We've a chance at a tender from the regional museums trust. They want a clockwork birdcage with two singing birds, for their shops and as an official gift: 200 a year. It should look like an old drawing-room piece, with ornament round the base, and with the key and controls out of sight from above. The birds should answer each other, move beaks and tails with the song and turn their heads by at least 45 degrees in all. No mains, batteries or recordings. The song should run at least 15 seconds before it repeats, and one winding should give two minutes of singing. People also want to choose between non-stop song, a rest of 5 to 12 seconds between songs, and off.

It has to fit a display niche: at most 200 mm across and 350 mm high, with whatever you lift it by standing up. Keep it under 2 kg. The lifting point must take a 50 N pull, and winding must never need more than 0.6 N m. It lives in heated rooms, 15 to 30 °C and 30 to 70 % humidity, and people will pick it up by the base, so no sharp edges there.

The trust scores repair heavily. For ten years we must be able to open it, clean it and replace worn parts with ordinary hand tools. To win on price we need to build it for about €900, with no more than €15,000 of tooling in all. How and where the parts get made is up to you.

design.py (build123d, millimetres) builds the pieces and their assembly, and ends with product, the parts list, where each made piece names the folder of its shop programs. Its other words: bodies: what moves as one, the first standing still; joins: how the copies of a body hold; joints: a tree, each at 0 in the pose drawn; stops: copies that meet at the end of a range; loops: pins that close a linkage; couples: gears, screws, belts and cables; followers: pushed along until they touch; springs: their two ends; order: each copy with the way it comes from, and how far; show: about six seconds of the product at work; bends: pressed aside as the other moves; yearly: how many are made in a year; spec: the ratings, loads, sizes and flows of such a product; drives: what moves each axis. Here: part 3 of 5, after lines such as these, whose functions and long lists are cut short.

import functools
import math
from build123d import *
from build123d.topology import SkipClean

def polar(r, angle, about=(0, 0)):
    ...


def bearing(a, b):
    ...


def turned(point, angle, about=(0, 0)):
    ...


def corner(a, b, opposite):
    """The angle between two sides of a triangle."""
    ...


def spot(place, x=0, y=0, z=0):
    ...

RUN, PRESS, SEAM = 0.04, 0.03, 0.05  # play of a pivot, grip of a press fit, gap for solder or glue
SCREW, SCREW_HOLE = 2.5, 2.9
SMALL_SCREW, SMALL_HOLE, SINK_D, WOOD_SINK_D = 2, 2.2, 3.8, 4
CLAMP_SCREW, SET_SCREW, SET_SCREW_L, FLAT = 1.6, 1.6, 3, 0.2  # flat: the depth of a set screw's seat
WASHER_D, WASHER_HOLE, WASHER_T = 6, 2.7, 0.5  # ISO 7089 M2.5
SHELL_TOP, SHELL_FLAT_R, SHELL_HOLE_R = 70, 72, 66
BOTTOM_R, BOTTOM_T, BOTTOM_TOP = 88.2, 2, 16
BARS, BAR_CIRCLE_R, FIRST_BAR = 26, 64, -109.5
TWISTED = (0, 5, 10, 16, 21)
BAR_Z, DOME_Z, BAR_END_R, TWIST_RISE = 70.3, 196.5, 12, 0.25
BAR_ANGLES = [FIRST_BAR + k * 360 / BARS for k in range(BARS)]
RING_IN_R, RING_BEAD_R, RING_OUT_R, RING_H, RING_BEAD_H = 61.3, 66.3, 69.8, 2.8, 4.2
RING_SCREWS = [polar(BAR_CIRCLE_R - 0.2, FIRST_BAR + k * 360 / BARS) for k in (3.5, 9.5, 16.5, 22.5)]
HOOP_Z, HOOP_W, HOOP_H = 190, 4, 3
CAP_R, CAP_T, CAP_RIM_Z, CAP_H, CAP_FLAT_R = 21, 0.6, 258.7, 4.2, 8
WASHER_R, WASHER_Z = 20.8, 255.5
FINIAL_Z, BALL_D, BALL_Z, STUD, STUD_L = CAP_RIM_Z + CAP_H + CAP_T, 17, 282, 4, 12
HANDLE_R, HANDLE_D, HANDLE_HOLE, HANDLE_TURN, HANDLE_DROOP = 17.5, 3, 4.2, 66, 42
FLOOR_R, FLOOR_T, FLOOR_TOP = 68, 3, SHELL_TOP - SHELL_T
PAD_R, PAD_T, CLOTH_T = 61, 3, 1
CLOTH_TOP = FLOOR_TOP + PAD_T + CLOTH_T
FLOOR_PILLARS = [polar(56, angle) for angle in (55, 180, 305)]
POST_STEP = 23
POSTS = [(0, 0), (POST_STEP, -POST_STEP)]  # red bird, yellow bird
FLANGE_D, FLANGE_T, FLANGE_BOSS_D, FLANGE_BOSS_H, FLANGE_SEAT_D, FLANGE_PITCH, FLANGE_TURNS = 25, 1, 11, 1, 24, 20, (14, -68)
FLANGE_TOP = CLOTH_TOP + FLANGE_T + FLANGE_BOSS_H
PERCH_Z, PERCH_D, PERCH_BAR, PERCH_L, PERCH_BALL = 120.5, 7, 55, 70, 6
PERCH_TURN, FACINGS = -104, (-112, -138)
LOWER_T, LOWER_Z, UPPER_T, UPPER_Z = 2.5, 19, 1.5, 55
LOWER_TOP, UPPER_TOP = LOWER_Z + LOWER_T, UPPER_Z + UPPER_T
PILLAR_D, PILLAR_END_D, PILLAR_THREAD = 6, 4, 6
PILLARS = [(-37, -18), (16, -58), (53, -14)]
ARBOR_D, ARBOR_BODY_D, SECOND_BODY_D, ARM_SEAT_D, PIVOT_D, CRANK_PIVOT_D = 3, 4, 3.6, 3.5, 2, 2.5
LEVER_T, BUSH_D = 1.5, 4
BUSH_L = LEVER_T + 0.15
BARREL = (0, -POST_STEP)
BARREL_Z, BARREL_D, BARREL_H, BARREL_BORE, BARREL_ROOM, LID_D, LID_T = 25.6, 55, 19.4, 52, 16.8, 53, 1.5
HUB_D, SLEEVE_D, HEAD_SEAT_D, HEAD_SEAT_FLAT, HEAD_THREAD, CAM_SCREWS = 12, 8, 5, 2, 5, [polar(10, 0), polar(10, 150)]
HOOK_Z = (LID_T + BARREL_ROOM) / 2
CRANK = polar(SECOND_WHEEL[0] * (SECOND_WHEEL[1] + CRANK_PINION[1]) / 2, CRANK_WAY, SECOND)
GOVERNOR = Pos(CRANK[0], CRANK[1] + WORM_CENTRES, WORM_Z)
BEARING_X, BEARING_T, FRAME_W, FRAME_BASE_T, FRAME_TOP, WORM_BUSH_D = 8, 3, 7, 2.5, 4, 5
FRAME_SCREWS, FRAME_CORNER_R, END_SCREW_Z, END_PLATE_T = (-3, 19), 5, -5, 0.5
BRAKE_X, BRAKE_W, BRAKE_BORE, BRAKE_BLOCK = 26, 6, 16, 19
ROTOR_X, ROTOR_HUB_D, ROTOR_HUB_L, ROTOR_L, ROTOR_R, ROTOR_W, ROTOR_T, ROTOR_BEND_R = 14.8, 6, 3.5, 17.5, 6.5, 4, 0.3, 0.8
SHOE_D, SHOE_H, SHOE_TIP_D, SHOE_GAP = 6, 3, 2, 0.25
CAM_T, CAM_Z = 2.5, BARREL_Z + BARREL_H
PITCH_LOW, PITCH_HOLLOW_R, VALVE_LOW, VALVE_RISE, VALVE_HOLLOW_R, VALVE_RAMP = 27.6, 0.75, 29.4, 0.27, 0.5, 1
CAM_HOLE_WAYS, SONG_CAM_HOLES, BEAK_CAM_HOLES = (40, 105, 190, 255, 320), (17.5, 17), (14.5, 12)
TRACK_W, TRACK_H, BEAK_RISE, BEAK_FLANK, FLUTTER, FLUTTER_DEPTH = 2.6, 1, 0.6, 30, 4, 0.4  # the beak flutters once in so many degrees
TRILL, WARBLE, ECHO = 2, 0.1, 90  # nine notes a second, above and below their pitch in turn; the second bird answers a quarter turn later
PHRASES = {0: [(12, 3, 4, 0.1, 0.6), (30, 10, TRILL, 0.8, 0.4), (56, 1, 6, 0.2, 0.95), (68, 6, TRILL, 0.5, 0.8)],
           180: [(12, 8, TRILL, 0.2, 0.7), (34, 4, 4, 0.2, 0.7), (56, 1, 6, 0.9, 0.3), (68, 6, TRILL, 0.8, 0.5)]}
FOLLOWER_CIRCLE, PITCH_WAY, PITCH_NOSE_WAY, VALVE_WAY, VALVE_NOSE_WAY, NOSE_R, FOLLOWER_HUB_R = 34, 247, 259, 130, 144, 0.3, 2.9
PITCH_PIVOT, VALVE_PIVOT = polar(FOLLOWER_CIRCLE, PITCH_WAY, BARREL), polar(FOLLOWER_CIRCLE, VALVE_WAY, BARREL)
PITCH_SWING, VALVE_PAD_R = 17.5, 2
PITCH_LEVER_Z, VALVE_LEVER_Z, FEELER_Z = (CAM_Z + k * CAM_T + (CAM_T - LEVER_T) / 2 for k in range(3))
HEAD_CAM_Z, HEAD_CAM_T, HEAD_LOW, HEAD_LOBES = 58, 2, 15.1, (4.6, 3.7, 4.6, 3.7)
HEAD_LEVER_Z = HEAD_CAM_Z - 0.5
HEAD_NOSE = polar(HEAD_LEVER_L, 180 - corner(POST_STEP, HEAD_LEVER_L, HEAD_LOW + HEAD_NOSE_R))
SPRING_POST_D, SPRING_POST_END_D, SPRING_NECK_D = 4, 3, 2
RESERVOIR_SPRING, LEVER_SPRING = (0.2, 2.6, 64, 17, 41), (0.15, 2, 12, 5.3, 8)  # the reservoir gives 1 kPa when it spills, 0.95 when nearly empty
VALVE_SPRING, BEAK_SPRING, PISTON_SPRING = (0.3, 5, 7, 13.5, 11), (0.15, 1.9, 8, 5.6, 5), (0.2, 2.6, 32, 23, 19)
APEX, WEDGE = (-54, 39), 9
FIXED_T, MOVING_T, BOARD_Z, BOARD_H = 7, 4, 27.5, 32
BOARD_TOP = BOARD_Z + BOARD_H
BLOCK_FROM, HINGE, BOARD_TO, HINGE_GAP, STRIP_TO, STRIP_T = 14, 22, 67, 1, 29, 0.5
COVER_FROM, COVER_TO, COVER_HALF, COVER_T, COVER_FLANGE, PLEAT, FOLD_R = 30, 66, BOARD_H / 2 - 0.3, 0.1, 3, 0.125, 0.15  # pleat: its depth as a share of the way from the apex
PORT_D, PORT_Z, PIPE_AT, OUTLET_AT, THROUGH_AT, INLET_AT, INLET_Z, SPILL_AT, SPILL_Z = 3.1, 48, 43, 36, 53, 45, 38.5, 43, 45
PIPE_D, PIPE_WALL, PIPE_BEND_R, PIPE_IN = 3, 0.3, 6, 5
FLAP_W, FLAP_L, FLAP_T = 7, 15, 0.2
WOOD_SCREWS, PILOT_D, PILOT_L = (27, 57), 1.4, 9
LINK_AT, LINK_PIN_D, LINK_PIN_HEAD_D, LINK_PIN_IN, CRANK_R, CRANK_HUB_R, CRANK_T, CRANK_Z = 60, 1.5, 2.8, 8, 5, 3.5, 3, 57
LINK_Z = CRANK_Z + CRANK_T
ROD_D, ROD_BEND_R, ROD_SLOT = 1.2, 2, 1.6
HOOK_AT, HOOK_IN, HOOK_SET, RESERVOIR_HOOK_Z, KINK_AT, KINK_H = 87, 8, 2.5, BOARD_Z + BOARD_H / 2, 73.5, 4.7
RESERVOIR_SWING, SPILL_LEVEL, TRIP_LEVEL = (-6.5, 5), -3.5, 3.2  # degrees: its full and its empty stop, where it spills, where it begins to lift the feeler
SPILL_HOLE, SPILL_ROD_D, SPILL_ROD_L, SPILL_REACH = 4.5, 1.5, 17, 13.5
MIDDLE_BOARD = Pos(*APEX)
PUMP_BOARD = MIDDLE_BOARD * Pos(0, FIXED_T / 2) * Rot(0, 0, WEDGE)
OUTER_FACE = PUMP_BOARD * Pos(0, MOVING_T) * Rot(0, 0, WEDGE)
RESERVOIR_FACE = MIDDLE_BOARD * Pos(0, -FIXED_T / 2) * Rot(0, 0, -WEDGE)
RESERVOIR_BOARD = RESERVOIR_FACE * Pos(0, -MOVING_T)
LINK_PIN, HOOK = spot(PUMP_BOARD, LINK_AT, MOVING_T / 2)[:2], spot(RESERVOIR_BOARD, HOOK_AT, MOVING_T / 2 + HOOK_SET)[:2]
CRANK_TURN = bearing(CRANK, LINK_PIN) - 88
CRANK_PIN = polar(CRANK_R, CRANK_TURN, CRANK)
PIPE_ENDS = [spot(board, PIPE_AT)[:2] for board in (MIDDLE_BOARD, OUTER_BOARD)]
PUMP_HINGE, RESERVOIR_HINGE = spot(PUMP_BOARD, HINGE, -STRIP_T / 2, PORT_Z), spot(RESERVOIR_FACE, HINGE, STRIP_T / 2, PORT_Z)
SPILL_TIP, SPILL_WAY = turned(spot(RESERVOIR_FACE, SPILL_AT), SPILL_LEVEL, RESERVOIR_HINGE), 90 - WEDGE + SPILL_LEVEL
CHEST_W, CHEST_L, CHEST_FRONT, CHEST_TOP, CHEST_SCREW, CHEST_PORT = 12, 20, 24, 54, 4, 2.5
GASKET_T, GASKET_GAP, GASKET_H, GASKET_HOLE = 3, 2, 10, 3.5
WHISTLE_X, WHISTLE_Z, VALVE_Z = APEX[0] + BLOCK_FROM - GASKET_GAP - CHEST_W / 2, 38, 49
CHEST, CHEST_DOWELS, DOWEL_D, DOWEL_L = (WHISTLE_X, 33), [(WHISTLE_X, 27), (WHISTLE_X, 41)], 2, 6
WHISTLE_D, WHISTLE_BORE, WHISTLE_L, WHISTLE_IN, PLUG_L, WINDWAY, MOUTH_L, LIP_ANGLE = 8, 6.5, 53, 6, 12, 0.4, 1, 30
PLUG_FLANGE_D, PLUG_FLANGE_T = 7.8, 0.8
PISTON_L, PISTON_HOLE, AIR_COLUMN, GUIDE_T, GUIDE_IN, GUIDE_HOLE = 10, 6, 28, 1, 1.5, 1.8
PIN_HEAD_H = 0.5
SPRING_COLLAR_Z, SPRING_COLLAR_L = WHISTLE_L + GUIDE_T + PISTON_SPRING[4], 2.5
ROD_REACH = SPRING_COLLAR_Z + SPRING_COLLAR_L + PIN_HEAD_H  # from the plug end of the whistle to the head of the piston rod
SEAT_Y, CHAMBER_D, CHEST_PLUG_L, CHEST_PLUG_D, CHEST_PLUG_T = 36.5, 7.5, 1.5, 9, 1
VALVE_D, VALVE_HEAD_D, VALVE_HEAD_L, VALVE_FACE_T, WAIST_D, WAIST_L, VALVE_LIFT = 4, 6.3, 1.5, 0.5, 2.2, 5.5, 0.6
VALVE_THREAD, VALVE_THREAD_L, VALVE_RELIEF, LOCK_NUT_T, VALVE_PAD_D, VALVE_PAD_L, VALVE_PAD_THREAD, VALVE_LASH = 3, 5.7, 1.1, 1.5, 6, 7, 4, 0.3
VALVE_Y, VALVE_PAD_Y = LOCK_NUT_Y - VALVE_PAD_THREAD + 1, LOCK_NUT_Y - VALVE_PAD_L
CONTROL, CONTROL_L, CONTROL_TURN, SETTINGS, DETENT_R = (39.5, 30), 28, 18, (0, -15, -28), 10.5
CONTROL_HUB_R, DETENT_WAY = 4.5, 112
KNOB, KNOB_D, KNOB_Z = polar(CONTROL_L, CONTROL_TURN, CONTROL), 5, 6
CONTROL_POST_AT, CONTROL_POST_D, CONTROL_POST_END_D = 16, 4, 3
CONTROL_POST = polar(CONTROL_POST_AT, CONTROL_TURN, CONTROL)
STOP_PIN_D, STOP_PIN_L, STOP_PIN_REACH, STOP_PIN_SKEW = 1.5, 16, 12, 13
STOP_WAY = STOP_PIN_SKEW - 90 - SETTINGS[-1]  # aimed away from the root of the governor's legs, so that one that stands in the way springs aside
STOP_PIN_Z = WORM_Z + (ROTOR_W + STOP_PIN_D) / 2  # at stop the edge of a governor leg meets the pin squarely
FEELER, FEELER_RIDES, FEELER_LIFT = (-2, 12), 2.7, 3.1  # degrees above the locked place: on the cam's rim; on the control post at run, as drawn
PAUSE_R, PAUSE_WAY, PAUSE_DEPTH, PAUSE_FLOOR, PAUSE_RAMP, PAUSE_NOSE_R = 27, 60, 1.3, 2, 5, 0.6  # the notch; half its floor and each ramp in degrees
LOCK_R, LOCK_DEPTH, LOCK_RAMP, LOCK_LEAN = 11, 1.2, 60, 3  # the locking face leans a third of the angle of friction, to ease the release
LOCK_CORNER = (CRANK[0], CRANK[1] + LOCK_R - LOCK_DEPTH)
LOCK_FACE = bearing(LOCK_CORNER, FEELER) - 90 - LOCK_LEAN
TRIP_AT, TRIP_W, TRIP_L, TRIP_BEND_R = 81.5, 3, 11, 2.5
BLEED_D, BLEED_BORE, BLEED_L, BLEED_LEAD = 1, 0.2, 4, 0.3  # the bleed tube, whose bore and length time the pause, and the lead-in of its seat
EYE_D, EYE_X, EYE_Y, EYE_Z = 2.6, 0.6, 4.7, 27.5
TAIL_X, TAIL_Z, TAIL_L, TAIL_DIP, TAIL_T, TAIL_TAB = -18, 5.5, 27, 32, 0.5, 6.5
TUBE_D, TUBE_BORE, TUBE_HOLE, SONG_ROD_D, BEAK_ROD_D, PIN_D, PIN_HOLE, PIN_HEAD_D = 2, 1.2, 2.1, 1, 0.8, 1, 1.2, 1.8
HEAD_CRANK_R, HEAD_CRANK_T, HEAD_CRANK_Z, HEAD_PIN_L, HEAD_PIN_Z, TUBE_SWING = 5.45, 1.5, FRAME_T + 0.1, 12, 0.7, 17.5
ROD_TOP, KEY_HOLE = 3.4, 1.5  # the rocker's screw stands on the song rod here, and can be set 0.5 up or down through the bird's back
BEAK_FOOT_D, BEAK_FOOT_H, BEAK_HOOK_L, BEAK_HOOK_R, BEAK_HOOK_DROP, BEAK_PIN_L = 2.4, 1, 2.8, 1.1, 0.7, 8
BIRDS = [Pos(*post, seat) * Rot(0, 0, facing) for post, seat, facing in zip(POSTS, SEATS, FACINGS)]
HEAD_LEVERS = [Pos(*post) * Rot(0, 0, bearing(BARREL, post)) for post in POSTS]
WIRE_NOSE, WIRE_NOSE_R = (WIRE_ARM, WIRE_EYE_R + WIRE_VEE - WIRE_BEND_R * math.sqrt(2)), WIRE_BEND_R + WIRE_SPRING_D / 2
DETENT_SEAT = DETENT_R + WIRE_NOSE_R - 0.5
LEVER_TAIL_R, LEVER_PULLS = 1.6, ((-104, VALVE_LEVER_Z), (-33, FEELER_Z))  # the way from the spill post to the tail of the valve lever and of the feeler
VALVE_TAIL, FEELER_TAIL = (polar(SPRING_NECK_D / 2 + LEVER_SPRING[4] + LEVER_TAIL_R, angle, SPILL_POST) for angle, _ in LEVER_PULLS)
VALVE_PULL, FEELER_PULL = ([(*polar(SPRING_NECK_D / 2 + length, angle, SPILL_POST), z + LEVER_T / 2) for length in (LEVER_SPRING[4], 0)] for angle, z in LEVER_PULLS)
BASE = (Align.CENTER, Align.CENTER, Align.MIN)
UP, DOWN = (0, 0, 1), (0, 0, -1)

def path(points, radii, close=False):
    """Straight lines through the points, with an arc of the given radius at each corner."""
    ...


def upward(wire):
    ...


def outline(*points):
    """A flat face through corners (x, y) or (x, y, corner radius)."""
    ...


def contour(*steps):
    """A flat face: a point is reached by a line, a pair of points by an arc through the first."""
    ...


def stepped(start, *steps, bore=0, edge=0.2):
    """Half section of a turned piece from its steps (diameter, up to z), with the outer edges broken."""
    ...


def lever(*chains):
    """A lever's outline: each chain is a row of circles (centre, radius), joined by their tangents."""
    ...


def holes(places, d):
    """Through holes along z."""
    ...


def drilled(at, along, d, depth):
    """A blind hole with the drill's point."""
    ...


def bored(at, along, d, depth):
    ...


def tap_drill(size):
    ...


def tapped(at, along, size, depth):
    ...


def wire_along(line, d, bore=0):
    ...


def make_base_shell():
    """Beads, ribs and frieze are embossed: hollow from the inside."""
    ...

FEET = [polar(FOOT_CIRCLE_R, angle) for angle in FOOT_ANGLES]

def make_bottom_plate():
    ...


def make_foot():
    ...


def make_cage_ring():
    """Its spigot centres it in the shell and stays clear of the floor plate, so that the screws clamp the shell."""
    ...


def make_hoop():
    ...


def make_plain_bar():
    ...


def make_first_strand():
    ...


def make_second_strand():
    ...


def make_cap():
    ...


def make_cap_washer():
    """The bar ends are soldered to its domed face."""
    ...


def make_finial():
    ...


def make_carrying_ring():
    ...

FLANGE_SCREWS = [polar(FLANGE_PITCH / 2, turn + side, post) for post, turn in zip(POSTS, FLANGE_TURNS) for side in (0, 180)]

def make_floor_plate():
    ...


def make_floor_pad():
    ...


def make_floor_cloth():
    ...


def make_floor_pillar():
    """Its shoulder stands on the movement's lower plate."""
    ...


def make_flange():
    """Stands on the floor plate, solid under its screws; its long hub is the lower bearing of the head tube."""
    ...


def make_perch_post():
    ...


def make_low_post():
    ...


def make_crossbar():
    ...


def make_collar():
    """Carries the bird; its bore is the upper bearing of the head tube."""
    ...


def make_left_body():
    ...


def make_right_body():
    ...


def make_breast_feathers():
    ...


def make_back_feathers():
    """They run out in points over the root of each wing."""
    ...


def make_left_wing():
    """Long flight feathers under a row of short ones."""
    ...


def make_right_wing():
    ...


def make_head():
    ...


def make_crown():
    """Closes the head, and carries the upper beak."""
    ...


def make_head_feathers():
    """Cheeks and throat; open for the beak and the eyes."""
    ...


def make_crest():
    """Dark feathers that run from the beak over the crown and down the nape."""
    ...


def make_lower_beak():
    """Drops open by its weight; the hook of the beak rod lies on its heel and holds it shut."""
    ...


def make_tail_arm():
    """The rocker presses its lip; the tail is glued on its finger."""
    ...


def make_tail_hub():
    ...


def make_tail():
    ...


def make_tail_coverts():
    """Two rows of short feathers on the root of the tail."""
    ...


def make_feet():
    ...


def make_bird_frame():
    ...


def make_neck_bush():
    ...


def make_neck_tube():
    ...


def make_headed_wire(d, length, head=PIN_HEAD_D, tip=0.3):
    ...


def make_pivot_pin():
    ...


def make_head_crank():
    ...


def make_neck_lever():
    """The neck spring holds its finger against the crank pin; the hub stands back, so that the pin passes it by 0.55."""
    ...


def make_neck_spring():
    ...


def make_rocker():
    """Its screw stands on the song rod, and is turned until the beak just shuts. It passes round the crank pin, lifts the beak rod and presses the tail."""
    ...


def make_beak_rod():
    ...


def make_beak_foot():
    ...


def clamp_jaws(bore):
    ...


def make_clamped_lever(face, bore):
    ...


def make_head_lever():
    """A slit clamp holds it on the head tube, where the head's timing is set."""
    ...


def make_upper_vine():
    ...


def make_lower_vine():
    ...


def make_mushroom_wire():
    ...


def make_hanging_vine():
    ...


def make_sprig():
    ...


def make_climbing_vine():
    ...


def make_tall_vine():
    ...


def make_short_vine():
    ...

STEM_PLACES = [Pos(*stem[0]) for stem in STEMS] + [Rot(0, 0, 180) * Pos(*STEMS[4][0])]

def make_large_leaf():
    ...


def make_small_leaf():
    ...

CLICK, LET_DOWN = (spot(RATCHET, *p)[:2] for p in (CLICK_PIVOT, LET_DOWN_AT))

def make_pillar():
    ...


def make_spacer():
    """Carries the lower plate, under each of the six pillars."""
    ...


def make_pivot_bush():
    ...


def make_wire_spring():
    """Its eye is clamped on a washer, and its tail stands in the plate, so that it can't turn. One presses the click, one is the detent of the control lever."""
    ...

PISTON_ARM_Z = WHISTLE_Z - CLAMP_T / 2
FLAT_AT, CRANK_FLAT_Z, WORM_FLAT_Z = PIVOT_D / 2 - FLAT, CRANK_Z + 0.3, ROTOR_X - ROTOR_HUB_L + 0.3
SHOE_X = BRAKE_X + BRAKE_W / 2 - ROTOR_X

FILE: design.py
def make_governor_spring():
    """A U whose legs fly out with the shoes at 1,700 rpm; bending them sets the speed. The stop pin catches them."""
    outer, bend = ROTOR_R + ROTOR_T, ROTOR_BEND_R + ROTOR_T
    with BuildPart() as part:
        extrude(Plane.XZ * outline((outer, ROTOR_L), (outer, 0, bend), (-outer, 0, bend), (-outer, ROTOR_L), (-ROTOR_R, ROTOR_L), (-ROTOR_R, ROTOR_T, ROTOR_BEND_R),
                                   (ROTOR_R, ROTOR_T, ROTOR_BEND_R), (ROTOR_R, ROTOR_L)), ROTOR_W / 2, both=True)
        holes([(0, 0)], PIVOT_D + 0.1)
        bored((-outer, 0, SHOE_X), (1, 0, 0), SHOE_TIP_D + 0.1, 2 * outer)
    return part.part


def make_governor_shoe():
    with BuildPart() as part:
        revolve(stepped(-SHOE_H, (SHOE_D, 0), (SHOE_TIP_D, BRAKE_BORE / 2 - SHOE_GAP - ROTOR_R), edge=0.3), Axis.Z)
    return part.part


SYLLABLES = [(phrase + start, *rest) for phrase, syllables in PHRASES.items() for start, *rest in syllables]
SONG = sorted((start + echo, *rest) for start, *rest in SYLLABLES for echo in (0, ECHO))


def cam_holes(radius, d):
    holes([(0, 0)], HUB_D)
    holes(CAM_SCREWS, SCREW + 0.2)
    holes([polar(radius, angle) for angle in CAM_HOLE_WAYS], d)


def tune():
    """The piston's travel at each turning point of the song: degrees of the barrel, share of the stroke."""
    points = [(4, 0)]
    for start, count, step, first, last in SONG:
        for k in range(count):
            if step == TRILL:
                points.append((start + k * step, first + (last - first) * k / (count - 1) + WARBLE * (-1) ** k))
            else:
                points += [(start + k * step - 1, first), (start + (k + 1) * step - 2, last)]
    return [*points, (357, 0)]


def make_pitch_cam():
    """Saw teeth for the chirps, a ripple for the trills."""
    def under_nose(angle, travel):
        nose = turned(polar(PITCH_LOW + NOSE_R, PITCH_NOSE_WAY, BARREL), -PITCH_SWING * travel, PITCH_PIVOT)
        return polar(math.dist(BARREL, nose) - NOSE_R, bearing(BARREL, nose) - angle)

    points, corners = tune(), []
    for (before, low), (angle, travel), (following, next_travel) in zip([(points[-1][0] - 360, 0), *points], points, [*points[1:], (points[0][0] + 360, 0)]):
        peak = (travel - low) / (angle - before) > (next_travel - travel) / (following - angle)
        corners.append((*under_nose(angle, travel), 0.2 if peak else PITCH_HOLLOW_R))
        count = math.ceil((following - angle) / 4)
        corners += [(*under_nose(angle + (following - angle) * k / count, travel + (next_travel - travel) * k / count), 8) for k in range(1, count)]
    with BuildPart() as part:
        extrude(outline(*corners), CAM_T)
        cam_holes(*SONG_CAM_HOLES)
    return part.part


def make_valve_cam():
    """A tooth for each of the 78 notes: a ramp, a land as long as the note, and a sharp drop."""
    def on(r, angle):
        return polar(r, VALVE_NOSE_WAY - angle)

    def hollow(centre, a, b):
        return [tuple(Vector(centre) + (Vector(a) + Vector(b) - Vector(centre) * 2).normalized() * VALVE_HOLLOW_R)[:2], b]

    high, centres, steps = VALVE_LOW + VALVE_RISE, VALVE_LOW + VALVE_HOLLOW_R, []
    drop = corner(high, centres, VALVE_HOLLOW_R)
    notes = [(start + k * step, start + (k + 1) * step - TRILL) for start, count, step, *_ in SONG for k in range(count)]
    for (start, end), (following, _) in zip(notes, notes[1:] + [(notes[0][0] + 360, 0)]):
        end += TRILL - VALVE_RAMP - drop
        floor, ramp, tip = end + drop, following - VALVE_RAMP, on(high, following)
        centre = on(centres, ramp)
        foot = polar(VALVE_HOLLOW_R, bearing(centre, tip) - math.degrees(math.acos(VALVE_HOLLOW_R / math.dist(centre, tip))), centre)
        steps += [on(high, start), [on(high, (start + end) / 2), on(high, end)], hollow(on(centres, floor), on(high, end), on(VALVE_LOW, floor)),
                  [on(VALVE_LOW, (floor + ramp) / 2), on(VALVE_LOW, ramp)], hollow(centre, on(VALVE_LOW, ramp), foot)]
    with BuildPart() as part:
        extrude(contour(*steps), CAM_T)
        cam_holes(*SONG_CAM_HOLES)
    return part.part


def beak_rests():
    """Where the crown track lies low between two syllables: from and to, as angles of the cam."""
    flank = math.degrees(BEAK_RISE / math.tan(math.radians(BEAK_FLANK)) / POST_STEP)
    starts = [start for start, *_ in SYLLABLES[1:]] + [SYLLABLES[0][0] + 360]
    return [(flank - following, TRILL - start - count * step - flank) for (start, count, step, *_), following in zip(SYLLABLES, starts)]


def beak_grooves():
    """The vee grooves across the track, as angle and depth: the flanks of each rest, and those that make the beak flutter."""
    flutters = [(1 - start - k * FLUTTER, FLUTTER_DEPTH) for start, count, step, *_ in SYLLABLES if count > 1 for k in range(1, count * step // FLUTTER)]
    return sorted(flutters + [(angle, BEAK_RISE) for rest in beak_rests() for angle in rest])


TRACK = (POST_STEP - TRACK_W / 2, POST_STEP + TRACK_W / 2, CAM_T + TRACK_H)


def make_beak_cam_blank():
    inner, outer, rest = TRACK
    with BuildPart() as part:
        revolve(Plane.XZ * outline((0, 0), (PAUSE_R, 0), (PAUSE_R, CAM_T), (outer, CAM_T), (outer, rest + BEAK_RISE), (inner, rest + BEAK_RISE), (inner, CAM_T), (0, CAM_T)), Axis.Z)
    return part.part


def pause_notch():
    """What is milled from the rim where the song ends."""
    ramps = [(polar(PAUSE_R - PAUSE_DEPTH, PAUSE_WAY + side * PAUSE_FLOOR), polar(PAUSE_R, PAUSE_WAY + side * (PAUSE_FLOOR + PAUSE_RAMP))) for side in (1, -1)]
    (low, high), (other_low, other_high) = ramps
    return outline((*low, 2), polar(3 * math.dist(low, high), bearing(low, high), low), polar(PAUSE_R + 9, PAUSE_WAY),
                   polar(3 * math.dist(other_low, other_high), bearing(other_low, other_high), other_low), (*other_low, 2))

def make_beak_cam():
    """Its crown track lifts the song rods; its rim carries the feeler."""
    inner, outer, rest = TRACK
    vee = Plane.YZ.offset(inner - 1) * outline((0, 0), polar(1.6, BEAK_FLANK), polar(1.6, 180 - BEAK_FLANK))
    with BuildPart() as part:
        add(make_beak_cam_blank())
        extrude(pause_notch(), CAM_T, mode=Mode.SUBTRACT)
        for angle, depth in beak_grooves():
            extrude(Pos(0, 0, rest + BEAK_RISE - depth) * Rot(0, 0, angle) * vee, TRACK_W + 2, dir=(*polar(1, angle), 0), mode=Mode.SUBTRACT)
        for first, last in beak_rests():
            revolve(Rot(0, 0, first) * (Plane.XZ * outline((inner - 1, rest), (outer + 1, rest), (outer + 1, rest + 2), (inner - 1, rest + 2))), Axis.Z, last - first, mode=Mode.SUBTRACT)
        cam_holes(*BEAK_CAM_HOLES)
    return part.part


def make_head_cam():
    start, step = bearing((-POST_STEP, 0), HEAD_NOSE), 360 / len(HEAD_LOBES)
    points = [polar(HEAD_LOW + rise * (1 - math.cos(k * math.pi / 5)) / 2, start + step * (lobe + k / 10)) for lobe, rise in enumerate(HEAD_LOBES) for k in range(10)]
    with BuildPart() as part:
        extrude(upward(Wire([Edge.make_spline(points, periodic=True)])), HEAD_CAM_T)
        with BuildSketch():
            Circle(HEAD_SEAT_D / 2 + 0.05)
            split(bisect_by=Plane.YZ.offset(HEAD_SEAT_FLAT + 0.05), keep=Keep.BOTTOM)
        extrude(amount=HEAD_CAM_T, mode=Mode.SUBTRACT)
        holes([polar(10.5, start + step * (lobe + 0.5)) for lobe in range(len(HEAD_LOBES))], 11)
    return part.part


def offset_from(origin, point):
    return point[0] - origin[0], point[1] - origin[1]


def follower_nose(pivot, cam_r, angle, lean):
    """The arm from a follower's arbor to its nose on the cam."""
    nose = polar(cam_r + NOSE_R, angle, BARREL)
    return [((0, 0), FOLLOWER_HUB_R), (offset_from(pivot, polar(4.4, angle + lean, nose)), 1.5), (offset_from(pivot, nose), NOSE_R)]


def make_pitch_lever():
    with BuildPart() as part:
        extrude(lever(follower_nose(PITCH_PIVOT, PITCH_LOW, PITCH_NOSE_WAY, 8)), LEVER_T)
        holes([(0, 0)], ARBOR_D)
    return part.part


def piston_arm_outline():
    """Its edge stands square to the piston rod at half stroke."""
    touch, r = offset_from(PITCH_PIVOT, (WHISTLE_X + LINK_PIN_HEAD_D / 2, CHEST_FRONT + WHISTLE_IN - ROD_REACH)), 1.3
    under = polar(r, PITCH_SWING / 2 - 90, touch)
    with BuildSketch(mode=Mode.PRIVATE) as sketch:
        add(lever([((0, 0), FOLLOWER_HUB_R), *[(polar(along, PITCH_SWING / 2, under), r) for along in (2, -9)]]))
        add(clamp_jaws(ARM_SEAT_D))
    return sketch.face()


def make_piston_arm():
    """A slit clamp holds it on the pitch arbor, where the whistle is tuned."""
    return make_clamped_lever(piston_arm_outline(), ARM_SEAT_D)


def make_valve_lever():
    """A light spring on its tail keeps it on the cam while the valve is shut."""
    pad, tail = offset_from(VALVE_PIVOT, (WHISTLE_X, VALVE_PAD_Y - VALVE_LASH - VALVE_PAD_R)), offset_from(VALVE_PIVOT, VALVE_TAIL)
    with BuildPart() as part:
        extrude(lever(follower_nose(VALVE_PIVOT, VALVE_LOW, VALVE_NOSE_WAY, 0), [(tail, LEVER_TAIL_R), ((0, 0), FOLLOWER_HUB_R), ((pad[0] + 6, pad[1] - 0.8), 1.5), (pad, VALVE_PAD_R)]), LEVER_T)
        holes([(0, 0)], ARBOR_D)
        holes([tail], PIN_HOLE)
    return part.part


def make_necked_post(low, high):
    """The hooks of springs lie in its neck, from one height to the other."""
    start, end = low - LOWER_TOP - 1.6, high - LOWER_TOP + 1.9
    with BuildPart() as part:
        revolve(stepped(-LOWER_T, (SPRING_POST_END_D + PRESS, 0), (SPRING_POST_D, start), (SPRING_NECK_D, end), (SPRING_POST_D, end + 0.7), edge=0.3), Axis.Z)
    return part.part


def make_spring_post():
    return make_necked_post(RESERVOIR_HOOK_Z, RESERVOIR_HOOK_Z)


def make_coil(spring):
    wire, outer, _, _, fitted = spring
    with BuildPart() as part:
        Cylinder(outer / 2, fitted, align=BASE)
        holes([(0, 0)], outer - 2 * wire)
    return part.part


def make_reservoir_spring():
    return make_coil(RESERVOIR_SPRING)


def make_lever_spring():
    return make_coil(LEVER_SPRING)


def make_valve_spring():
    return make_coil(VALVE_SPRING)


def make_piston_spring():
    return make_coil(PISTON_SPRING)


def make_beak_spring():
    return make_coil(BEAK_SPRING)


def make_crank():
    with BuildPart() as part:
        extrude(lever([((0, 0), CRANK_HUB_R), ((CRANK_R, 0), 2.8)]), CRANK_T)
        holes([(0, 0)], PIVOT_D)
        holes([(CRANK_R, 0)], SCREW)
        bored((0, 0, CRANK_T / 2), (-1, 0, 0), SET_SCREW, CRANK_HUB_R)
    return part.part


def make_pump_link():
    end = (math.dist(CRANK_PIN, LINK_PIN), 0)
    with BuildPart() as part:
        extrude(lever([((0, 0), 3.6), ((7, 0), 2), (end, 2.2)]), LEVER_T)
        holes([(0, 0)], BUSH_D)
        holes([end], LINK_PIN_D + 0.15)
    return part.part


def make_link_pin():
    return make_headed_wire(LINK_PIN_D, LINK_Z + BUSH_L + PIN_HEAD_H - BOARD_TOP + LINK_PIN_IN, head=LINK_PIN_HEAD_D)


def make_control_lever():
    with BuildPart() as part:
        with BuildSketch():
            add(lever([((0, 0), CONTROL_HUB_R), ((CONTROL_L, 0), 4.2)]))
            add(contour((0, 0), polar(DETENT_R, DETENT_WAY - 14), [polar(DETENT_R, DETENT_WAY), polar(DETENT_R, DETENT_WAY + 14 - SETTINGS[-1])]))
            with Locations(*[polar(DETENT_SEAT, DETENT_WAY - setting) for setting in SETTINGS]):
                Circle(WIRE_NOSE_R, mode=Mode.SUBTRACT)
        extrude(amount=LEVER_T)
        holes([(0, 0)], BUSH_D)
        holes([(CONTROL_L, 0)], KNOB_D)
        holes([(CONTROL_POST_AT, 0)], CONTROL_POST_END_D)
    return part.part


def make_control_knob():
    """Hangs through the bottom plate."""
    with BuildPart() as part:
        revolve(stepped(KNOB_Z - LOWER_TOP, (KNOB_D - SEAM, LEVER_T), (PILLAR_D, LEVER_T + 1.5), edge=0.6), Axis.Z)
    return part.part


def make_turned_control_post():
    with BuildPart() as part:
        revolve(stepped(0.1, (CONTROL_POST_END_D - SEAM, LEVER_T), (CONTROL_POST_D, FEELER_Z + LEVER_T + 1 - LOWER_TOP), edge=0.3), Axis.Z)
    return part.part


def make_control_post():
    """At run it holds the feeler up; at stop its pin stands in the governor's way."""
    with BuildPart() as part:
        add(make_turned_control_post())
        bored((-CONTROL_POST_D, 0, STOP_PIN_Z - LOWER_TOP), (1, 0, 0), STOP_PIN_D + SEAM, 2 * CONTROL_POST_D)
    return part.part


def make_locking_disc():
    """Turns counter-clockwise: the feeler's tooth sinks along the ramp and meets the face."""
    root = offset_from(CRANK, LOCK_CORNER)
    top = polar(LOCK_DEPTH, LOCK_FACE, root)
    with BuildPart() as part:
        extrude(contour(root, [polar(LOCK_R - 0.7 * LOCK_DEPTH, 90 + LOCK_RAMP / 2), polar(LOCK_R, 90 + LOCK_RAMP)], [polar(LOCK_R, -90), polar(LOCK_R, bearing((0, 0), top))]), LEVER_T)
        holes([(0, 0)], ARBOR_D)
        holes([polar(6, angle) for angle in range(45, 360, 90)], 5)
    return part.part


def on_feeler(point, lift=0):
    """The feeler's point that lies at this place of the movement when it is lifted so far."""
    return turned(offset_from(FEELER, point), FEELER_LIFT - lift)


TRIP_TOUCH = turned(spot(RESERVOIR_BOARD, TRIP_AT, MOVING_T / 2 + HOOK_SET + ROD_D / 2), TRIP_LEVEL, RESERVOIR_HINGE)
TRIP = Pos(*on_feeler(TRIP_TOUCH)) * Rot(0, 0, TRIP_LEVEL - WEDGE + FEELER_LIFT) * Pos(0, -TRIP_BEND_R)  # where the bend of the feeler's leg begins, toward +y


def feeler_outline():
    """The flat: a nose on the beak cam, a tooth on the locking disc, a tail for the spring and an arm for the control post."""
    def tooth(along, turn):
        return on_feeler(polar(along, LOCK_FACE + turn, polar(0.07, 135, LOCK_CORNER)))

    nose, post, elbow, r = on_feeler(polar(PAUSE_R + PAUSE_NOSE_R, PAUSE_WAY, BARREL), FEELER_RIDES), offset_from(FEELER, CONTROL_POST), spot(TRIP, 0, -4)[:2], 1.8
    knee, fork, end = polar(6.5, PAUSE_WAY + 10, nose), (elbow[0] - 1, 2.5), tooth(5.2, 22)
    arm = bearing(elbow, post) + math.degrees(math.asin((CONTROL_POST_D / 2 + r) / math.dist(elbow, post)))
    with BuildSketch(mode=Mode.PRIVATE) as sketch:
        add(lever([((0, 0), FOLLOWER_HUB_R), (knee, 2.2), (fork, 2.2), (end, 2.1)], [(knee, 2), (nose, PAUSE_NOSE_R)],
                  [(fork, 2), (elbow, r), (polar(math.dist(elbow, post) + 4, arm, elbow), r)], [((0, 0), 2.2), (offset_from(FEELER, FEELER_TAIL), LEVER_TAIL_R)]))
        add(outline(tooth(0, 0), tooth(5, 0), tooth(5, 44)))
        add(TRIP * outline((-TRIP_W / 2, -4), (TRIP_W / 2, -4), (TRIP_W / 2, 0), (-TRIP_W / 2, 0)))
    return sketch.face()


def make_feeler():
    """The reservoir's hook lifts it by the leg, which is bent to set the release."""
    centre, outer = (0, -TRIP_BEND_R), TRIP_BEND_R + LEVER_T
    leg = contour((0, LEVER_T), [polar(outer, 45, centre), polar(outer, 0, centre)], (outer, -TRIP_L), (TRIP_BEND_R, -TRIP_L),
                  polar(TRIP_BEND_R, 0, centre), [polar(TRIP_BEND_R, 45, centre), (0, 0)])
    with BuildPart() as part:
        extrude(feeler_outline(), LEVER_T)
        extrude(TRIP * (Plane.YZ * leg), TRIP_W / 2, both=True)
        holes([(0, 0)], ARBOR_D)
        holes([offset_from(FEELER, FEELER_TAIL)], PIN_HOLE)
    return part.part


# Bellows and whistle

def fixed_board_ports(middle):
    """The drilled air ways of a fixed board: mouth, direction, depth. The middle board has the pump behind it and the reservoir in front."""
    top, front, back, half = BOARD_TOP - LOWER_TOP, -FIXED_T / 2, FIXED_T / 2, FIXED_T / 2
    port, outlet = PORT_Z - LOWER_TOP, VALVE_Z - LOWER_TOP
    ports = [((THROUGH_AT, front, port), (0, 1, 0), FIXED_T), ((PIPE_AT, 0, top), DOWN, top - port + 1), ((PIPE_AT, front, port), (0, 1, 0), half)]
    if middle:
        ports += [((BOARD_TO, 0, INLET_Z - LOWER_TOP), (-1, 0, 0), BOARD_TO - INLET_AT + 1), ((INLET_AT, back, INLET_Z - LOWER_TOP), (0, -1, 0), half),
                  ((BLOCK_FROM, 0, outlet), (1, 0, 0), OUTLET_AT - BLOCK_FROM + 1), ((OUTLET_AT, front, outlet), (0, 1, 0), half)]
    return ports


def make_fixed_board(middle):
    with BuildPart() as part:
        with Locations(((BLOCK_FROM + BOARD_TO) / 2, 0, 0)):
            Box(BOARD_TO - BLOCK_FROM, FIXED_T, BOARD_TOP - LOWER_TOP, align=BASE)
        for mouth, along, depth in fixed_board_ports(middle):
            drilled(mouth, along, PORT_D, depth)
        for at in WOOD_SCREWS:
            drilled((at, 0, 0), UP, PILOT_D, PILOT_L)
    return part.part


def make_middle_board():
    return make_fixed_board(True)


def make_outer_board():
    return make_fixed_board(False)


def make_moving_board():
    with BuildPart() as part:
        with Locations(((HINGE + HINGE_GAP + BOARD_TO) / 2, MOVING_T / 2, 0)):
            Box(BOARD_TO - HINGE - HINGE_GAP, MOVING_T, BOARD_H, align=BASE)
    return part.part


def make_pump_board():
    with BuildPart() as part:
        add(make_moving_board())
        drilled((LINK_AT, MOVING_T / 2, BOARD_H), DOWN, LINK_PIN_D + SEAM, LINK_PIN_IN + 0.5)
    return part.part


def make_reservoir_board():
    with BuildPart() as part:
        add(make_moving_board())
        drilled((BOARD_TO, MOVING_T / 2, RESERVOIR_HOOK_Z - BOARD_Z), (-1, 0, 0), ROD_D + SEAM, HOOK_IN + 0.5)
        bored((SPILL_AT, 0, SPILL_Z - BOARD_Z), (0, 1, 0), SPILL_HOLE, MOVING_T)
    return part.part


THIN_RISE = -STRIP_T / math.cos(math.radians(WEDGE))


def hinge_block_section(rise):
    """A wedge that stands on y = 0, thicker by rise."""
    slope, first, last = math.tan(math.radians(WEDGE)), BLOCK_FROM, HINGE - HINGE_GAP
    return [(first, 0), (last, 0), (last, last * slope + rise), (first, first * slope + rise)]


def make_hinge_block(rise):
    with BuildPart() as part:
        extrude(outline(*hinge_block_section(rise)), BOARD_H / 2, both=True)
    return part.part


def make_thin_hinge_block():
    return make_hinge_block(THIN_RISE)


def make_thick_hinge_block():
    return make_hinge_block(MOVING_T)


def make_hinge_strip():
    with BuildPart() as part:
        with Locations(((BLOCK_FROM + STRIP_TO) / 2, 0, 0)):
            Box(STRIP_TO - BLOCK_FROM, BOARD_H, STRIP_T, align=BASE)
    return part.part


def cover_mitres():
    """The middle of the skin in each corner of a chamber, about the plane z = 0 between its boards: flange, fold, crease, fold, flange."""
    slope, mitres = math.tan(math.radians(WEDGE / 2)), []
    for x, inward, side in ((COVER_FROM, 1, -1), (COVER_TO, -1, -1), (COVER_TO, -1, 1), (COVER_FROM, 1, 1)):
        def on(depth, board):
            along = x + inward * depth
            return Vector(along, side * (COVER_HALF - depth), board * (along * slope - COVER_T / 2))
        mitres.append([on(COVER_FLANGE, -1), on(0, -1), on(PLEAT * (x - COVER_T / 2 / slope) / (1 - inward * PLEAT), 0), on(0, 1), on(COVER_FLANGE, 1)])
    return mitres


def skin_section(mitre):
    """The skin's section across its folds, drawn in the plane y = 0 and carried over into the mitre."""
    points, sides = [Vector(p.X, 0, p.Z) for p in mitre], []
    legs, normal = [(b - a).normalized() for a, b in zip(points, points[1:])], Vector(0, 1, 0)
    for off in (-COVER_T / 2, COVER_T / 2):
        corners, radii = [], []
        for p, before, after in zip(points, [legs[0], *legs], [*legs, legs[-1]]):
            corners.append(p + normal.cross(before + after) * (off / (1 + before.dot(after))))
            radii.append(FOLD_R - off * math.copysign(1, normal.dot(before.cross(after))))
        sides.append(path(corners, radii))
    slant = (mitre[0].Y - mitre[1].Y) / (mitre[0].X - mitre[1].X)
    section = Face(Wire([*sides[0].edges(), *sides[1].edges(), *[Edge.make_line(sides[0] @ end, sides[1] @ end) for end in (0, 1)]]))
    return section.transform_geometry(Matrix([[1, 0, 0, 0], [slant, 1, 0, mitre[1].Y - slant * mitre[1].X], [0, 0, 1, 0]]))


def make_bellows_cover():
    """Limp bellows skin, folded in once on each side."""
    sections = [skin_section(mitre) for mitre in cover_mitres()]
    with BuildPart() as part:
        for first, second in zip(sections, sections[1:] + sections[:1]):
            loft([first, second], ruled=True)
    return part.part


def make_valve_flap():
    """Its round end covers the port, its square end is glued."""
    with BuildPart() as part:
        extrude(outline((-FLAP_W / 2, -FLAP_W / 2, FLAP_W / 2), (FLAP_L - FLAP_W / 2, -FLAP_W / 2), (FLAP_L - FLAP_W / 2, FLAP_W / 2), (-FLAP_W / 2, FLAP_W / 2, FLAP_W / 2)), FLAP_T)
    return part.part


PIPE_SPAN, PIPE_RISE = math.dist(*PIPE_ENDS), PIPE_BEND_R + 0.5
PIPE = [(0, 0, -PIPE_IN), (0, 0, PIPE_RISE), (PIPE_SPAN, 0, PIPE_RISE), (PIPE_SPAN, 0, -PIPE_IN)]
RESERVOIR_HOOK = [(BOARD_TO - HOOK_IN, 0, 0), (BOARD_TO + 2, 0, 0), (KINK_AT, KINK_H, 0), (KINK_AT + 3.5, HOOK_SET, 0), (HOOK_AT, HOOK_SET, 0), (HOOK_AT, HOOK_SET, LOWER_Z + 0.5 - RESERVOIR_HOOK_Z)]


def make_transfer_pipe():
    return wire_along(path(PIPE, PIPE_BEND_R), PIPE_D, PIPE_D - 2 * PIPE_WALL)


def make_reservoir_hook():
    """The spring hangs in its kink, the straight lifts the feeler, and the leg ends in the slot of the lower plate."""
    return wire_along(path(RESERVOIR_HOOK, ROD_BEND_R), ROD_D)


def make_spill_rod():
    """Lifts the relief flap when the reservoir is full; it is pushed in to that level and glued."""
    with BuildPart() as part:
        revolve(stepped(0, (SPILL_ROD_D, SPILL_ROD_L), edge=0.3), Axis.Z)
    return part.part


def make_turned_spill_post():
    return make_necked_post(VALVE_PULL[1][2], FEELER_PULL[1][2])


def make_spill_post():
    """Holds the spill rod and the springs of valve lever and feeler."""
    with BuildPart() as part:
        add(make_turned_spill_post())
        bored((-SPRING_POST_D, 0, SPILL_Z - LOWER_TOP), (1, 0, 0), SPILL_ROD_D + SEAM, 2 * SPRING_POST_D)
    return part.part


CHEST_BACK = CHEST_FRONT + CHEST_L


def make_valve_chest():
    """Air comes from the middle board into the chamber behind the valve's seat, passes the waist and goes down to the whistle.
    The fixing screw, put in with sealant, closes that way from below."""
    front, back, valve, whistle = CHEST_FRONT - CHEST[1], CHEST_BACK - CHEST[1], VALVE_Z - LOWER_TOP, WHISTLE_Z - LOWER_TOP
    with BuildPart() as part:
        with Locations((0, front + CHEST_L / 2, 0)):
            Box(CHEST_W, CHEST_L, CHEST_TOP - LOWER_TOP, align=BASE)
        bored((0, front, valve), (0, 1, 0), VALVE_D, CHEST_L)
        bored((0, back, valve), (0, -1, 0), CHAMBER_D, CHEST_BACK - SEAT_Y)
        drilled((0, front, whistle), (0, 1, 0), WHISTLE_D + 0.1, WHISTLE_IN + PLUG_FLANGE_T)
        drilled((0, front, whistle), (0, 1, 0), WHISTLE_BORE + 0.3, 2 - front)
        bored((CHEST_W / 2, APEX[1] - CHEST[1], valve), (-1, 0, 0), CHEST_PORT, CHEST_W / 2)
        drilled((0, 0, 0), UP, tap_drill(CHEST_SCREW), valve - 0.5)
        bored((0, 0, 0), UP, CHEST_SCREW, 7)
        for dowel in CHEST_DOWELS:
            drilled((*offset_from(CHEST, dowel), 0), UP, DOWEL_D + SEAM, DOWEL_L - 1.5)
    return part.part


def make_chest_plug():
    """Closes the chamber behind the valve's seat, which is always open to the reservoir, and carries the bleed tube."""
    with BuildPart() as part:
        revolve(stepped(-CHEST_PLUG_L, (CHAMBER_D - SEAM, 0), (CHEST_PLUG_D, CHEST_PLUG_T)), Axis.Z)
        holes([(0, 0)], BLEED_D + SEAM)
        chamfer(part.edges().group_by(Axis.Z)[0].sort_by(SortBy.LENGTH)[0], BLEED_LEAD)
    return part.part


def make_bleed_tube():
    """Drawn capillary that lets the reservoir down while the air valve is shut. Both ends stand proud of the plug, clear of the epoxy."""
    with BuildPart() as part:
        Cylinder(BLEED_D / 2, BLEED_L)
        holes([(0, 0)], BLEED_BORE)
    return part.part


def make_chest_gasket():
    """Closed-cell foam, squeezed by a third: it follows the board as the wood swells."""
    with BuildPart() as part:
        with BuildSketch():
            RectangleRounded(GASKET_H, FIXED_T, 1)
            Circle(GASKET_HOLE / 2, mode=Mode.SUBTRACT)
        extrude(amount=GASKET_T)
    return part.part


VALVE_HEAD_Y, VALVE_SHOULDER_Y = SEAT_Y + VALVE_FACE_T - 0.05, VALVE_Y + VALVE_THREAD_L + VALVE_RELIEF


def make_air_valve():
    with BuildPart() as part:
        revolve(stepped(VALVE_Y, (VALVE_THREAD, VALVE_Y + VALVE_THREAD_L), (WAIST_D, VALVE_SHOULDER_Y), (VALVE_D - RUN, SEAT_Y - WAIST_L), (WAIST_D, SEAT_Y),
                        (VALVE_D - RUN, VALVE_HEAD_Y), (VALVE_HEAD_D, VALVE_HEAD_Y + VALVE_HEAD_L)), Axis.Z)
    return part.part


def make_valve_face():
    with BuildPart() as part:
        Cylinder(VALVE_HEAD_D / 2, VALVE_FACE_T, align=BASE)
        holes([(0, 0)], VALVE_D)
    return part.part


def make_valve_pad():
    """Screwed in or out by 1 mm until the lever has its lash between two notes, then locked by the nut."""
    with BuildPart() as part:
        revolve(stepped(0, (VALVE_PAD_D, VALVE_PAD_L), edge=0.3), Axis.Z)
        tapped((0, 0, VALVE_PAD_L), DOWN, VALVE_THREAD, VALVE_PAD_THREAD)
    return part.part


def make_whistle_tube():
    with BuildPart() as part:
        revolve(stepped(0, (WHISTLE_D, WHISTLE_L), bore=WHISTLE_BORE), Axis.Z)
    return part.part


LIP_FLOOR = WHISTLE_BORE / 2 - WINDWAY
LIP_L = (WHISTLE_D / 2 - LIP_FLOOR) / math.tan(math.radians(LIP_ANGLE))


def make_whistle():
    """The mouth is a notch across the tube; its bevel meets the bore in the edge that cuts the jet."""
    with BuildPart() as part:
        add(make_whistle_tube())
        extrude(Plane.XZ * outline((LIP_FLOOR, PLUG_L), (LIP_FLOOR, PLUG_L + MOUTH_L), (WHISTLE_D / 2, PLUG_L + MOUTH_L + LIP_L), (WHISTLE_D, PLUG_L)), WHISTLE_D, both=True, mode=Mode.SUBTRACT)
    return part.part


def make_plug_blank():
    with BuildPart() as part:
        revolve(stepped(-PLUG_FLANGE_T, (PLUG_FLANGE_D, 0), (WHISTLE_BORE + PRESS, PLUG_L), edge=0.15), Axis.Z)
    return part.part


def make_whistle_plug():
    """Pressed in to its flange, with the flat toward the mouth; the chest then traps the flange."""
    with BuildPart() as part:
        add(make_plug_blank())
        split(bisect_by=Plane.YZ.offset(LIP_FLOOR), keep=Keep.BOTTOM)
    return part.part


def make_piston():
    with BuildPart() as part:
        revolve(stepped(0, (WHISTLE_BORE - RUN, PISTON_L), edge=0.3), Axis.Z)
        drilled((0, 0, PISTON_L), DOWN, LINK_PIN_D + SEAM, PISTON_HOLE + 0.2)
    return part.part


PISTON_ROD_FROM = PLUG_L + AIR_COLUMN + PISTON_L - PISTON_HOLE


def make_piston_rod():
    return make_headed_wire(LINK_PIN_D, ROD_REACH - PISTON_ROD_FROM, head=LINK_PIN_HEAD_D)


def make_spring_collar():
    with BuildPart() as part:
        revolve(stepped(0, (LINK_PIN_HEAD_D, SPRING_COLLAR_L), bore=LINK_PIN_D + SEAM, edge=0.1), Axis.Z)
    return part.part


def make_rod_guide():
    """Seats the piston's spring; the play round the rod vents the tube."""
    with BuildPart() as part:
        revolve(stepped(-GUIDE_IN, (WHISTLE_BORE - SEAM, 0), (WHISTLE_D, GUIDE_T), bore=GUIDE_HOLE), Axis.Z)
    return part.part


# Standard parts

def make_pan_screw(size, length):
    with BuildPart() as part:
        revolve(Plane.XZ * outline((0, -length), (size * 0.38, -length), (size / 2, size * 0.12 - length), (size / 2, 0), (size, 0), (size, size * 0.8, size * 0.45), (0, size * 0.8)), Axis.Z)
        with Locations((0, 0, size * 0.8)):
            for turn in (0, 90):
                Box(size, size / 5, size * 0.8, rotation=(0, 0, turn), mode=Mode.SUBTRACT)
    return part.part


def make_sunk_screw(length, head_d, point=0.3):
    """Slotted and countersunk."""
    r = SMALL_SCREW / 2
    with BuildPart() as part:
        revolve(Plane.XZ * outline((0, -length), (0.1 if point > 1 else r - point, -length), (r, point - length), (r, r - head_d / 2), (head_d / 2, 0), (0, 0)), Axis.Z)
        Box(head_d, 0.5, 1, mode=Mode.SUBTRACT)
    return part.part


def make_dowel(d, length):
    with BuildPart() as part:
        revolve(stepped(0, (d, length), edge=d / 10), Axis.Z)
    return part.part


def make_nut(size, across, height):
    with BuildPart() as part:
        with BuildSketch():
            RegularPolygon(across / 2, 6, major_radius=False)
            Circle(size / 2, mode=Mode.SUBTRACT)
        extrude(amount=height)
    return part.part


def make_washer():
    with BuildPart() as part:
        Cylinder(WASHER_D / 2, WASHER_T, align=BASE)
        holes([(0, 0)], WASHER_HOLE)
    return part.part


def make_set_screw():
    with BuildPart() as part:
        revolve(Plane.XZ * outline((0, -SET_SCREW_L), (SET_SCREW / 2 - 0.2, -SET_SCREW_L), (SET_SCREW / 2, 0.2 - SET_SCREW_L), (SET_SCREW / 2, 0), (0, 0)), Axis.Z)
        with BuildSketch():
            RegularPolygon(0.35, 6, major_radius=False)
        extrude(amount=-1.2, mode=Mode.SUBTRACT)
    return part.part


def make_eye():
    with BuildPart() as part:
        Sphere(EYE_D / 2)
    return part.part


# Places that the assembly and the product share

FLIP = Rot(180, 0, 0)
TWIST_PLACES, BAR_PLACES = ([Rot(0, 0, angle) * Pos(BAR_CIRCLE_R, 0, BAR_Z) for k, angle in enumerate(BAR_ANGLES) if (k in TWISTED) == twisted] for twisted in (True, False))
HANDLE = Pos(0, 0, BALL_Z) * Rot(0, 0, HANDLE_TURN)
ALONG_WORM = GOVERNOR * Location(Plane((0, 0, 0), x_dir=(0, -1, 0), z_dir=(1, 0, 0)))
ROTOR = GOVERNOR * Location(Plane((ROTOR_X, 0, 0), x_dir=UP, z_dir=(1, 0, 0)))
END_PLATE = GOVERNOR * Location(Plane((-BEARING_X - BEARING_T, 0, END_SCREW_Z), x_dir=(0, -1, 0), z_dir=(-1, 0, 0)))
WHISTLE = Location(Plane((WHISTLE_X, CHEST_FRONT + WHISTLE_IN, WHISTLE_Z), x_dir=UP, z_dir=(0, -1, 0)))
BOARD_MIDDLE = Pos(0, 0, BOARD_Z + BOARD_H / 2)
MIDDLE_BACK, MIDDLE_FRONT = (MIDDLE_BOARD * Pos(0, side * FIXED_T / 2) for side in (1, -1))
CHAMBERS = [MIDDLE_BACK, PUMP_BOARD * Pos(0, MOVING_T), RESERVOIR_FACE]
FLAPS = [(MIDDLE_FRONT, THROUGH_AT, PORT_Z, -1, DOWN), (MIDDLE_FRONT, PIPE_AT, PORT_Z, -1, DOWN), (MIDDLE_BACK, INLET_AT, INLET_Z, 1, UP), (OUTER_FACE, THROUGH_AT, PORT_Z, -1, DOWN)]
BUSHES = [(*CLICK, LOWER_TOP), (*CONTROL, LOWER_TOP), (*CRANK_PIN, LINK_Z)]
TAILS = [bird * Pos(TAIL_X, 0, TAIL_Z) for bird in BIRDS]
TAIL_TOP = Rot(0, -TAIL_DIP, 0)
COVERTS = TAIL_TOP * Pos(0, 0, TAIL_T)
SPRING_MIDDLE, SPILL_LINE = Pos(*BARREL, BARREL_Z + HOOK_Z), Pos(*SPILL_TIP, SPILL_Z) * Rot(0, 0, SPILL_WAY)
STOP_LINE = Pos(*CONTROL_POST, STOP_PIN_Z) * Rot(0, 0, STOP_WAY)

ON_CRANK, PISTON_ARM = Pos(*CRANK) * Rot(0, 0, CRANK_TURN + 180), Pos(*PITCH_PIVOT, PISTON_ARM_Z)
CLAMPS = [*[(place * Pos(0, 0, HEAD_LEVER_Z), TUBE_D) for place in HEAD_LEVERS], (PISTON_ARM, ARM_SEAT_D)]
ALONG_VALVE, SET_SCREW_SEAT = Pos(WHISTLE_X, 0, VALVE_Z) * Rot(-90, 0, 0), Pos(FLAT_AT + SET_SCREW_L, 0) * Rot(0, 90, 0)
BLEED = ALONG_VALVE * Pos(0, 0, CHEST_BACK + (CHEST_PLUG_T - CHEST_PLUG_L) / 2)
ROTOR_HUB = ALONG_WORM * Pos(0, 0, ROTOR_X - ROTOR_HUB_L)
SET_SCREWS = [*[bird * Pos(0, 0, ROD_TOP + SET_SCREW_L) for bird in BIRDS], ON_CRANK * Pos(0, 0, CRANK_Z + CRANK_T / 2) * SET_SCREW_SEAT, ROTOR_HUB * Pos(0, 0, ROTOR_HUB_L / 2) * SET_SCREW_SEAT]


def on_board(face, along, z, normal, tail):
    return face * Location(Plane((along, 0, z), x_dir=tail, z_dir=(0, normal, 0)))


if __name__ == "__main__":
    short_screw, screw, sunk_screw = make_pan_screw(SCREW, 4), make_pan_screw(SCREW, 6), make_sunk_screw(8, SINK_D)
    cam_screw, wood_screw, ring_screw = make_pan_screw(SCREW, 10), make_sunk_screw(10, WOOD_SINK_D, 2), make_sunk_screw(6, SINK_D)
    governor_screw, clamp_screw, set_screw, washer = make_pan_screw(SCREW, 5), make_pan_screw(CLAMP_SCREW, 5), make_set_screw(), make_washer()
    foot, plain_bar, first_strand, second_strand = make_foot(), make_plain_bar(), make_first_strand(), make_second_strand()
    floor_pillar, pillar, flange, collar, spacer = make_floor_pillar(), make_pillar(), make_flange(), make_collar(), make_spacer()
    pivot_bush, wire_spring, shoe, dowel = make_pivot_bush(), make_wire_spring(), make_governor_shoe(), make_dowel(DOWEL_D, DOWEL_L)
    beak_spring, neck_spring, lever_spring = make_beak_spring(), make_neck_spring(), make_lever_spring()
    thin_block, hinge_strip, cover, flap = make_thin_hinge_block(), make_hinge_strip(), make_bellows_cover(), make_valve_flap()
    bird_frame, neck_bush, neck_tube, neck_lever, rocker = make_bird_frame(), make_neck_bush(), make_neck_tube(), make_neck_lever(), make_rocker()
    head_lever, head_crank, pivot_pin, beak_rod, beak_foot = make_head_lever(), make_head_crank(), make_pivot_pin(), make_beak_rod(), make_beak_foot()
    tail_arm, crank_pin, beak_pin, eye = make_tail_arm(), make_dowel(PIN_D, HEAD_PIN_L), make_dowel(PIN_D, BEAK_PIN_L), make_eye()
    left_body, right_body, left_wing, right_wing, feet = make_left_body(), make_right_body(), make_left_wing(), make_right_wing(), make_feet()
    head, crown, lower_beak, tail, coverts = make_head(), make_crown(), make_lower_beak(), make_tail(), make_tail_coverts()
    breast, back, hood, crest, tail_hub = make_breast_feathers(), make_back_feathers(), make_head_feathers(), make_crest(), make_tail_hub()
    sprig, large_leaf, small_leaf = make_sprig(), make_large_leaf(), make_small_leaf()

    assembly = Compound(children=[
        Pos(0, 0, 0) * make_base_shell(),  # Base shell-1
        Pos(0, 0, BOTTOM_TOP - BOTTOM_T) * make_bottom_plate(),  # Bottom plate-1
        *[Pos(*p) * foot for p in FEET],  # Foot
        *[Pos(*p, BOTTOM_TOP) * sunk_screw for p in FEET],  # Foot screw
        *[Pos(*p, BOTTOM_TOP - BOTTOM_T) * FLIP * screw for p in PILLARS + FLOOR_PILLARS],  # Bottom screw
        Pos(0, 0, SHELL_TOP) * make_cage_ring(),  # Cage ring-1
        *[Pos(*p, SHELL_TOP + RING_H) * ring_screw for p in RING_SCREWS],  # Ring screw
        *[place * plain_bar for place in BAR_PLACES],  # Plain bar
        *[place * first_strand for place in TWIST_PLACES],  # First strand
        *[place * second_strand for place in TWIST_PLACES],  # Second strand
        Pos(0, 0, HOOP_Z) * make_hoop(),  # Hoop-1
        Pos(0, 0, WASHER_Z) * make_cap_washer(),  # Cap washer-1
        Pos(0, 0, CAP_RIM_Z) * make_cap(),  # Cap-1
        Pos(0, 0, FINIAL_Z) * Rot(0, 0, HANDLE_TURN) * make_finial(),  # Finial-1
        Pos(0, 0, WASHER_Z) * FLIP * make_nut(STUD, 7, 3.2),  # Finial nut-1
        HANDLE * Rot(0, HANDLE_DROOP, 0) * make_carrying_ring(),  # Carrying ring-1

        Pos(0, 0, FLOOR_TOP - FLOOR_T) * make_floor_plate(),  # Floor plate-1
        *[Pos(*p, LOWER_TOP) * floor_pillar for p in FLOOR_PILLARS],  # Floor pillar
        *[Pos(*p, FLOOR_TOP) * screw for p in FLOOR_PILLARS],  # Floor screw
        Pos(0, 0, FLOOR_TOP) * make_floor_pad(),  # Floor pad-1
        Pos(0, 0, FLOOR_TOP + PAD_T) * make_floor_cloth(),  # Floor cloth-1
        *[Pos(*p, FLOOR_TOP) * Rot(0, 0, turn) * flange for p, turn in zip(POSTS, FLANGE_TURNS)],  # Flange
        *[Pos(*p, CLOTH_TOP + FLANGE_T) * sunk_screw for p in FLANGE_SCREWS],  # Flange screw
        Pos(*POSTS[0], FLANGE_TOP) * make_perch_post(),  # Perch post-1
        Pos(*POSTS[1], FLANGE_TOP) * make_low_post(),  # Low post-1
        Pos(*POSTS[0], PERCH_Z) * Rot(0, 0, PERCH_TURN) * Rot(90, 0, 0) * make_crossbar(),  # Crossbar-1
        *[bird * collar for bird in BIRDS],  # Collar

        STEM_PLACES[0] * make_upper_vine(),  # Upper vine-1
        STEM_PLACES[1] * make_lower_vine(),  # Lower vine-1
        STEM_PLACES[2] * make_mushroom_wire(),  # Mushroom wire-1
        STEM_PLACES[3] * make_hanging_vine(),  # Hanging vine-1
        *[place * sprig for place in (STEM_PLACES[4], STEM_PLACES[8])],  # Sprig
        STEM_PLACES[5] * make_climbing_vine(),  # Climbing vine-1
        STEM_PLACES[6] * make_tall_vine(),  # Tall vine-1
        STEM_PLACES[7] * make_short_vine(),  # Short vine-1
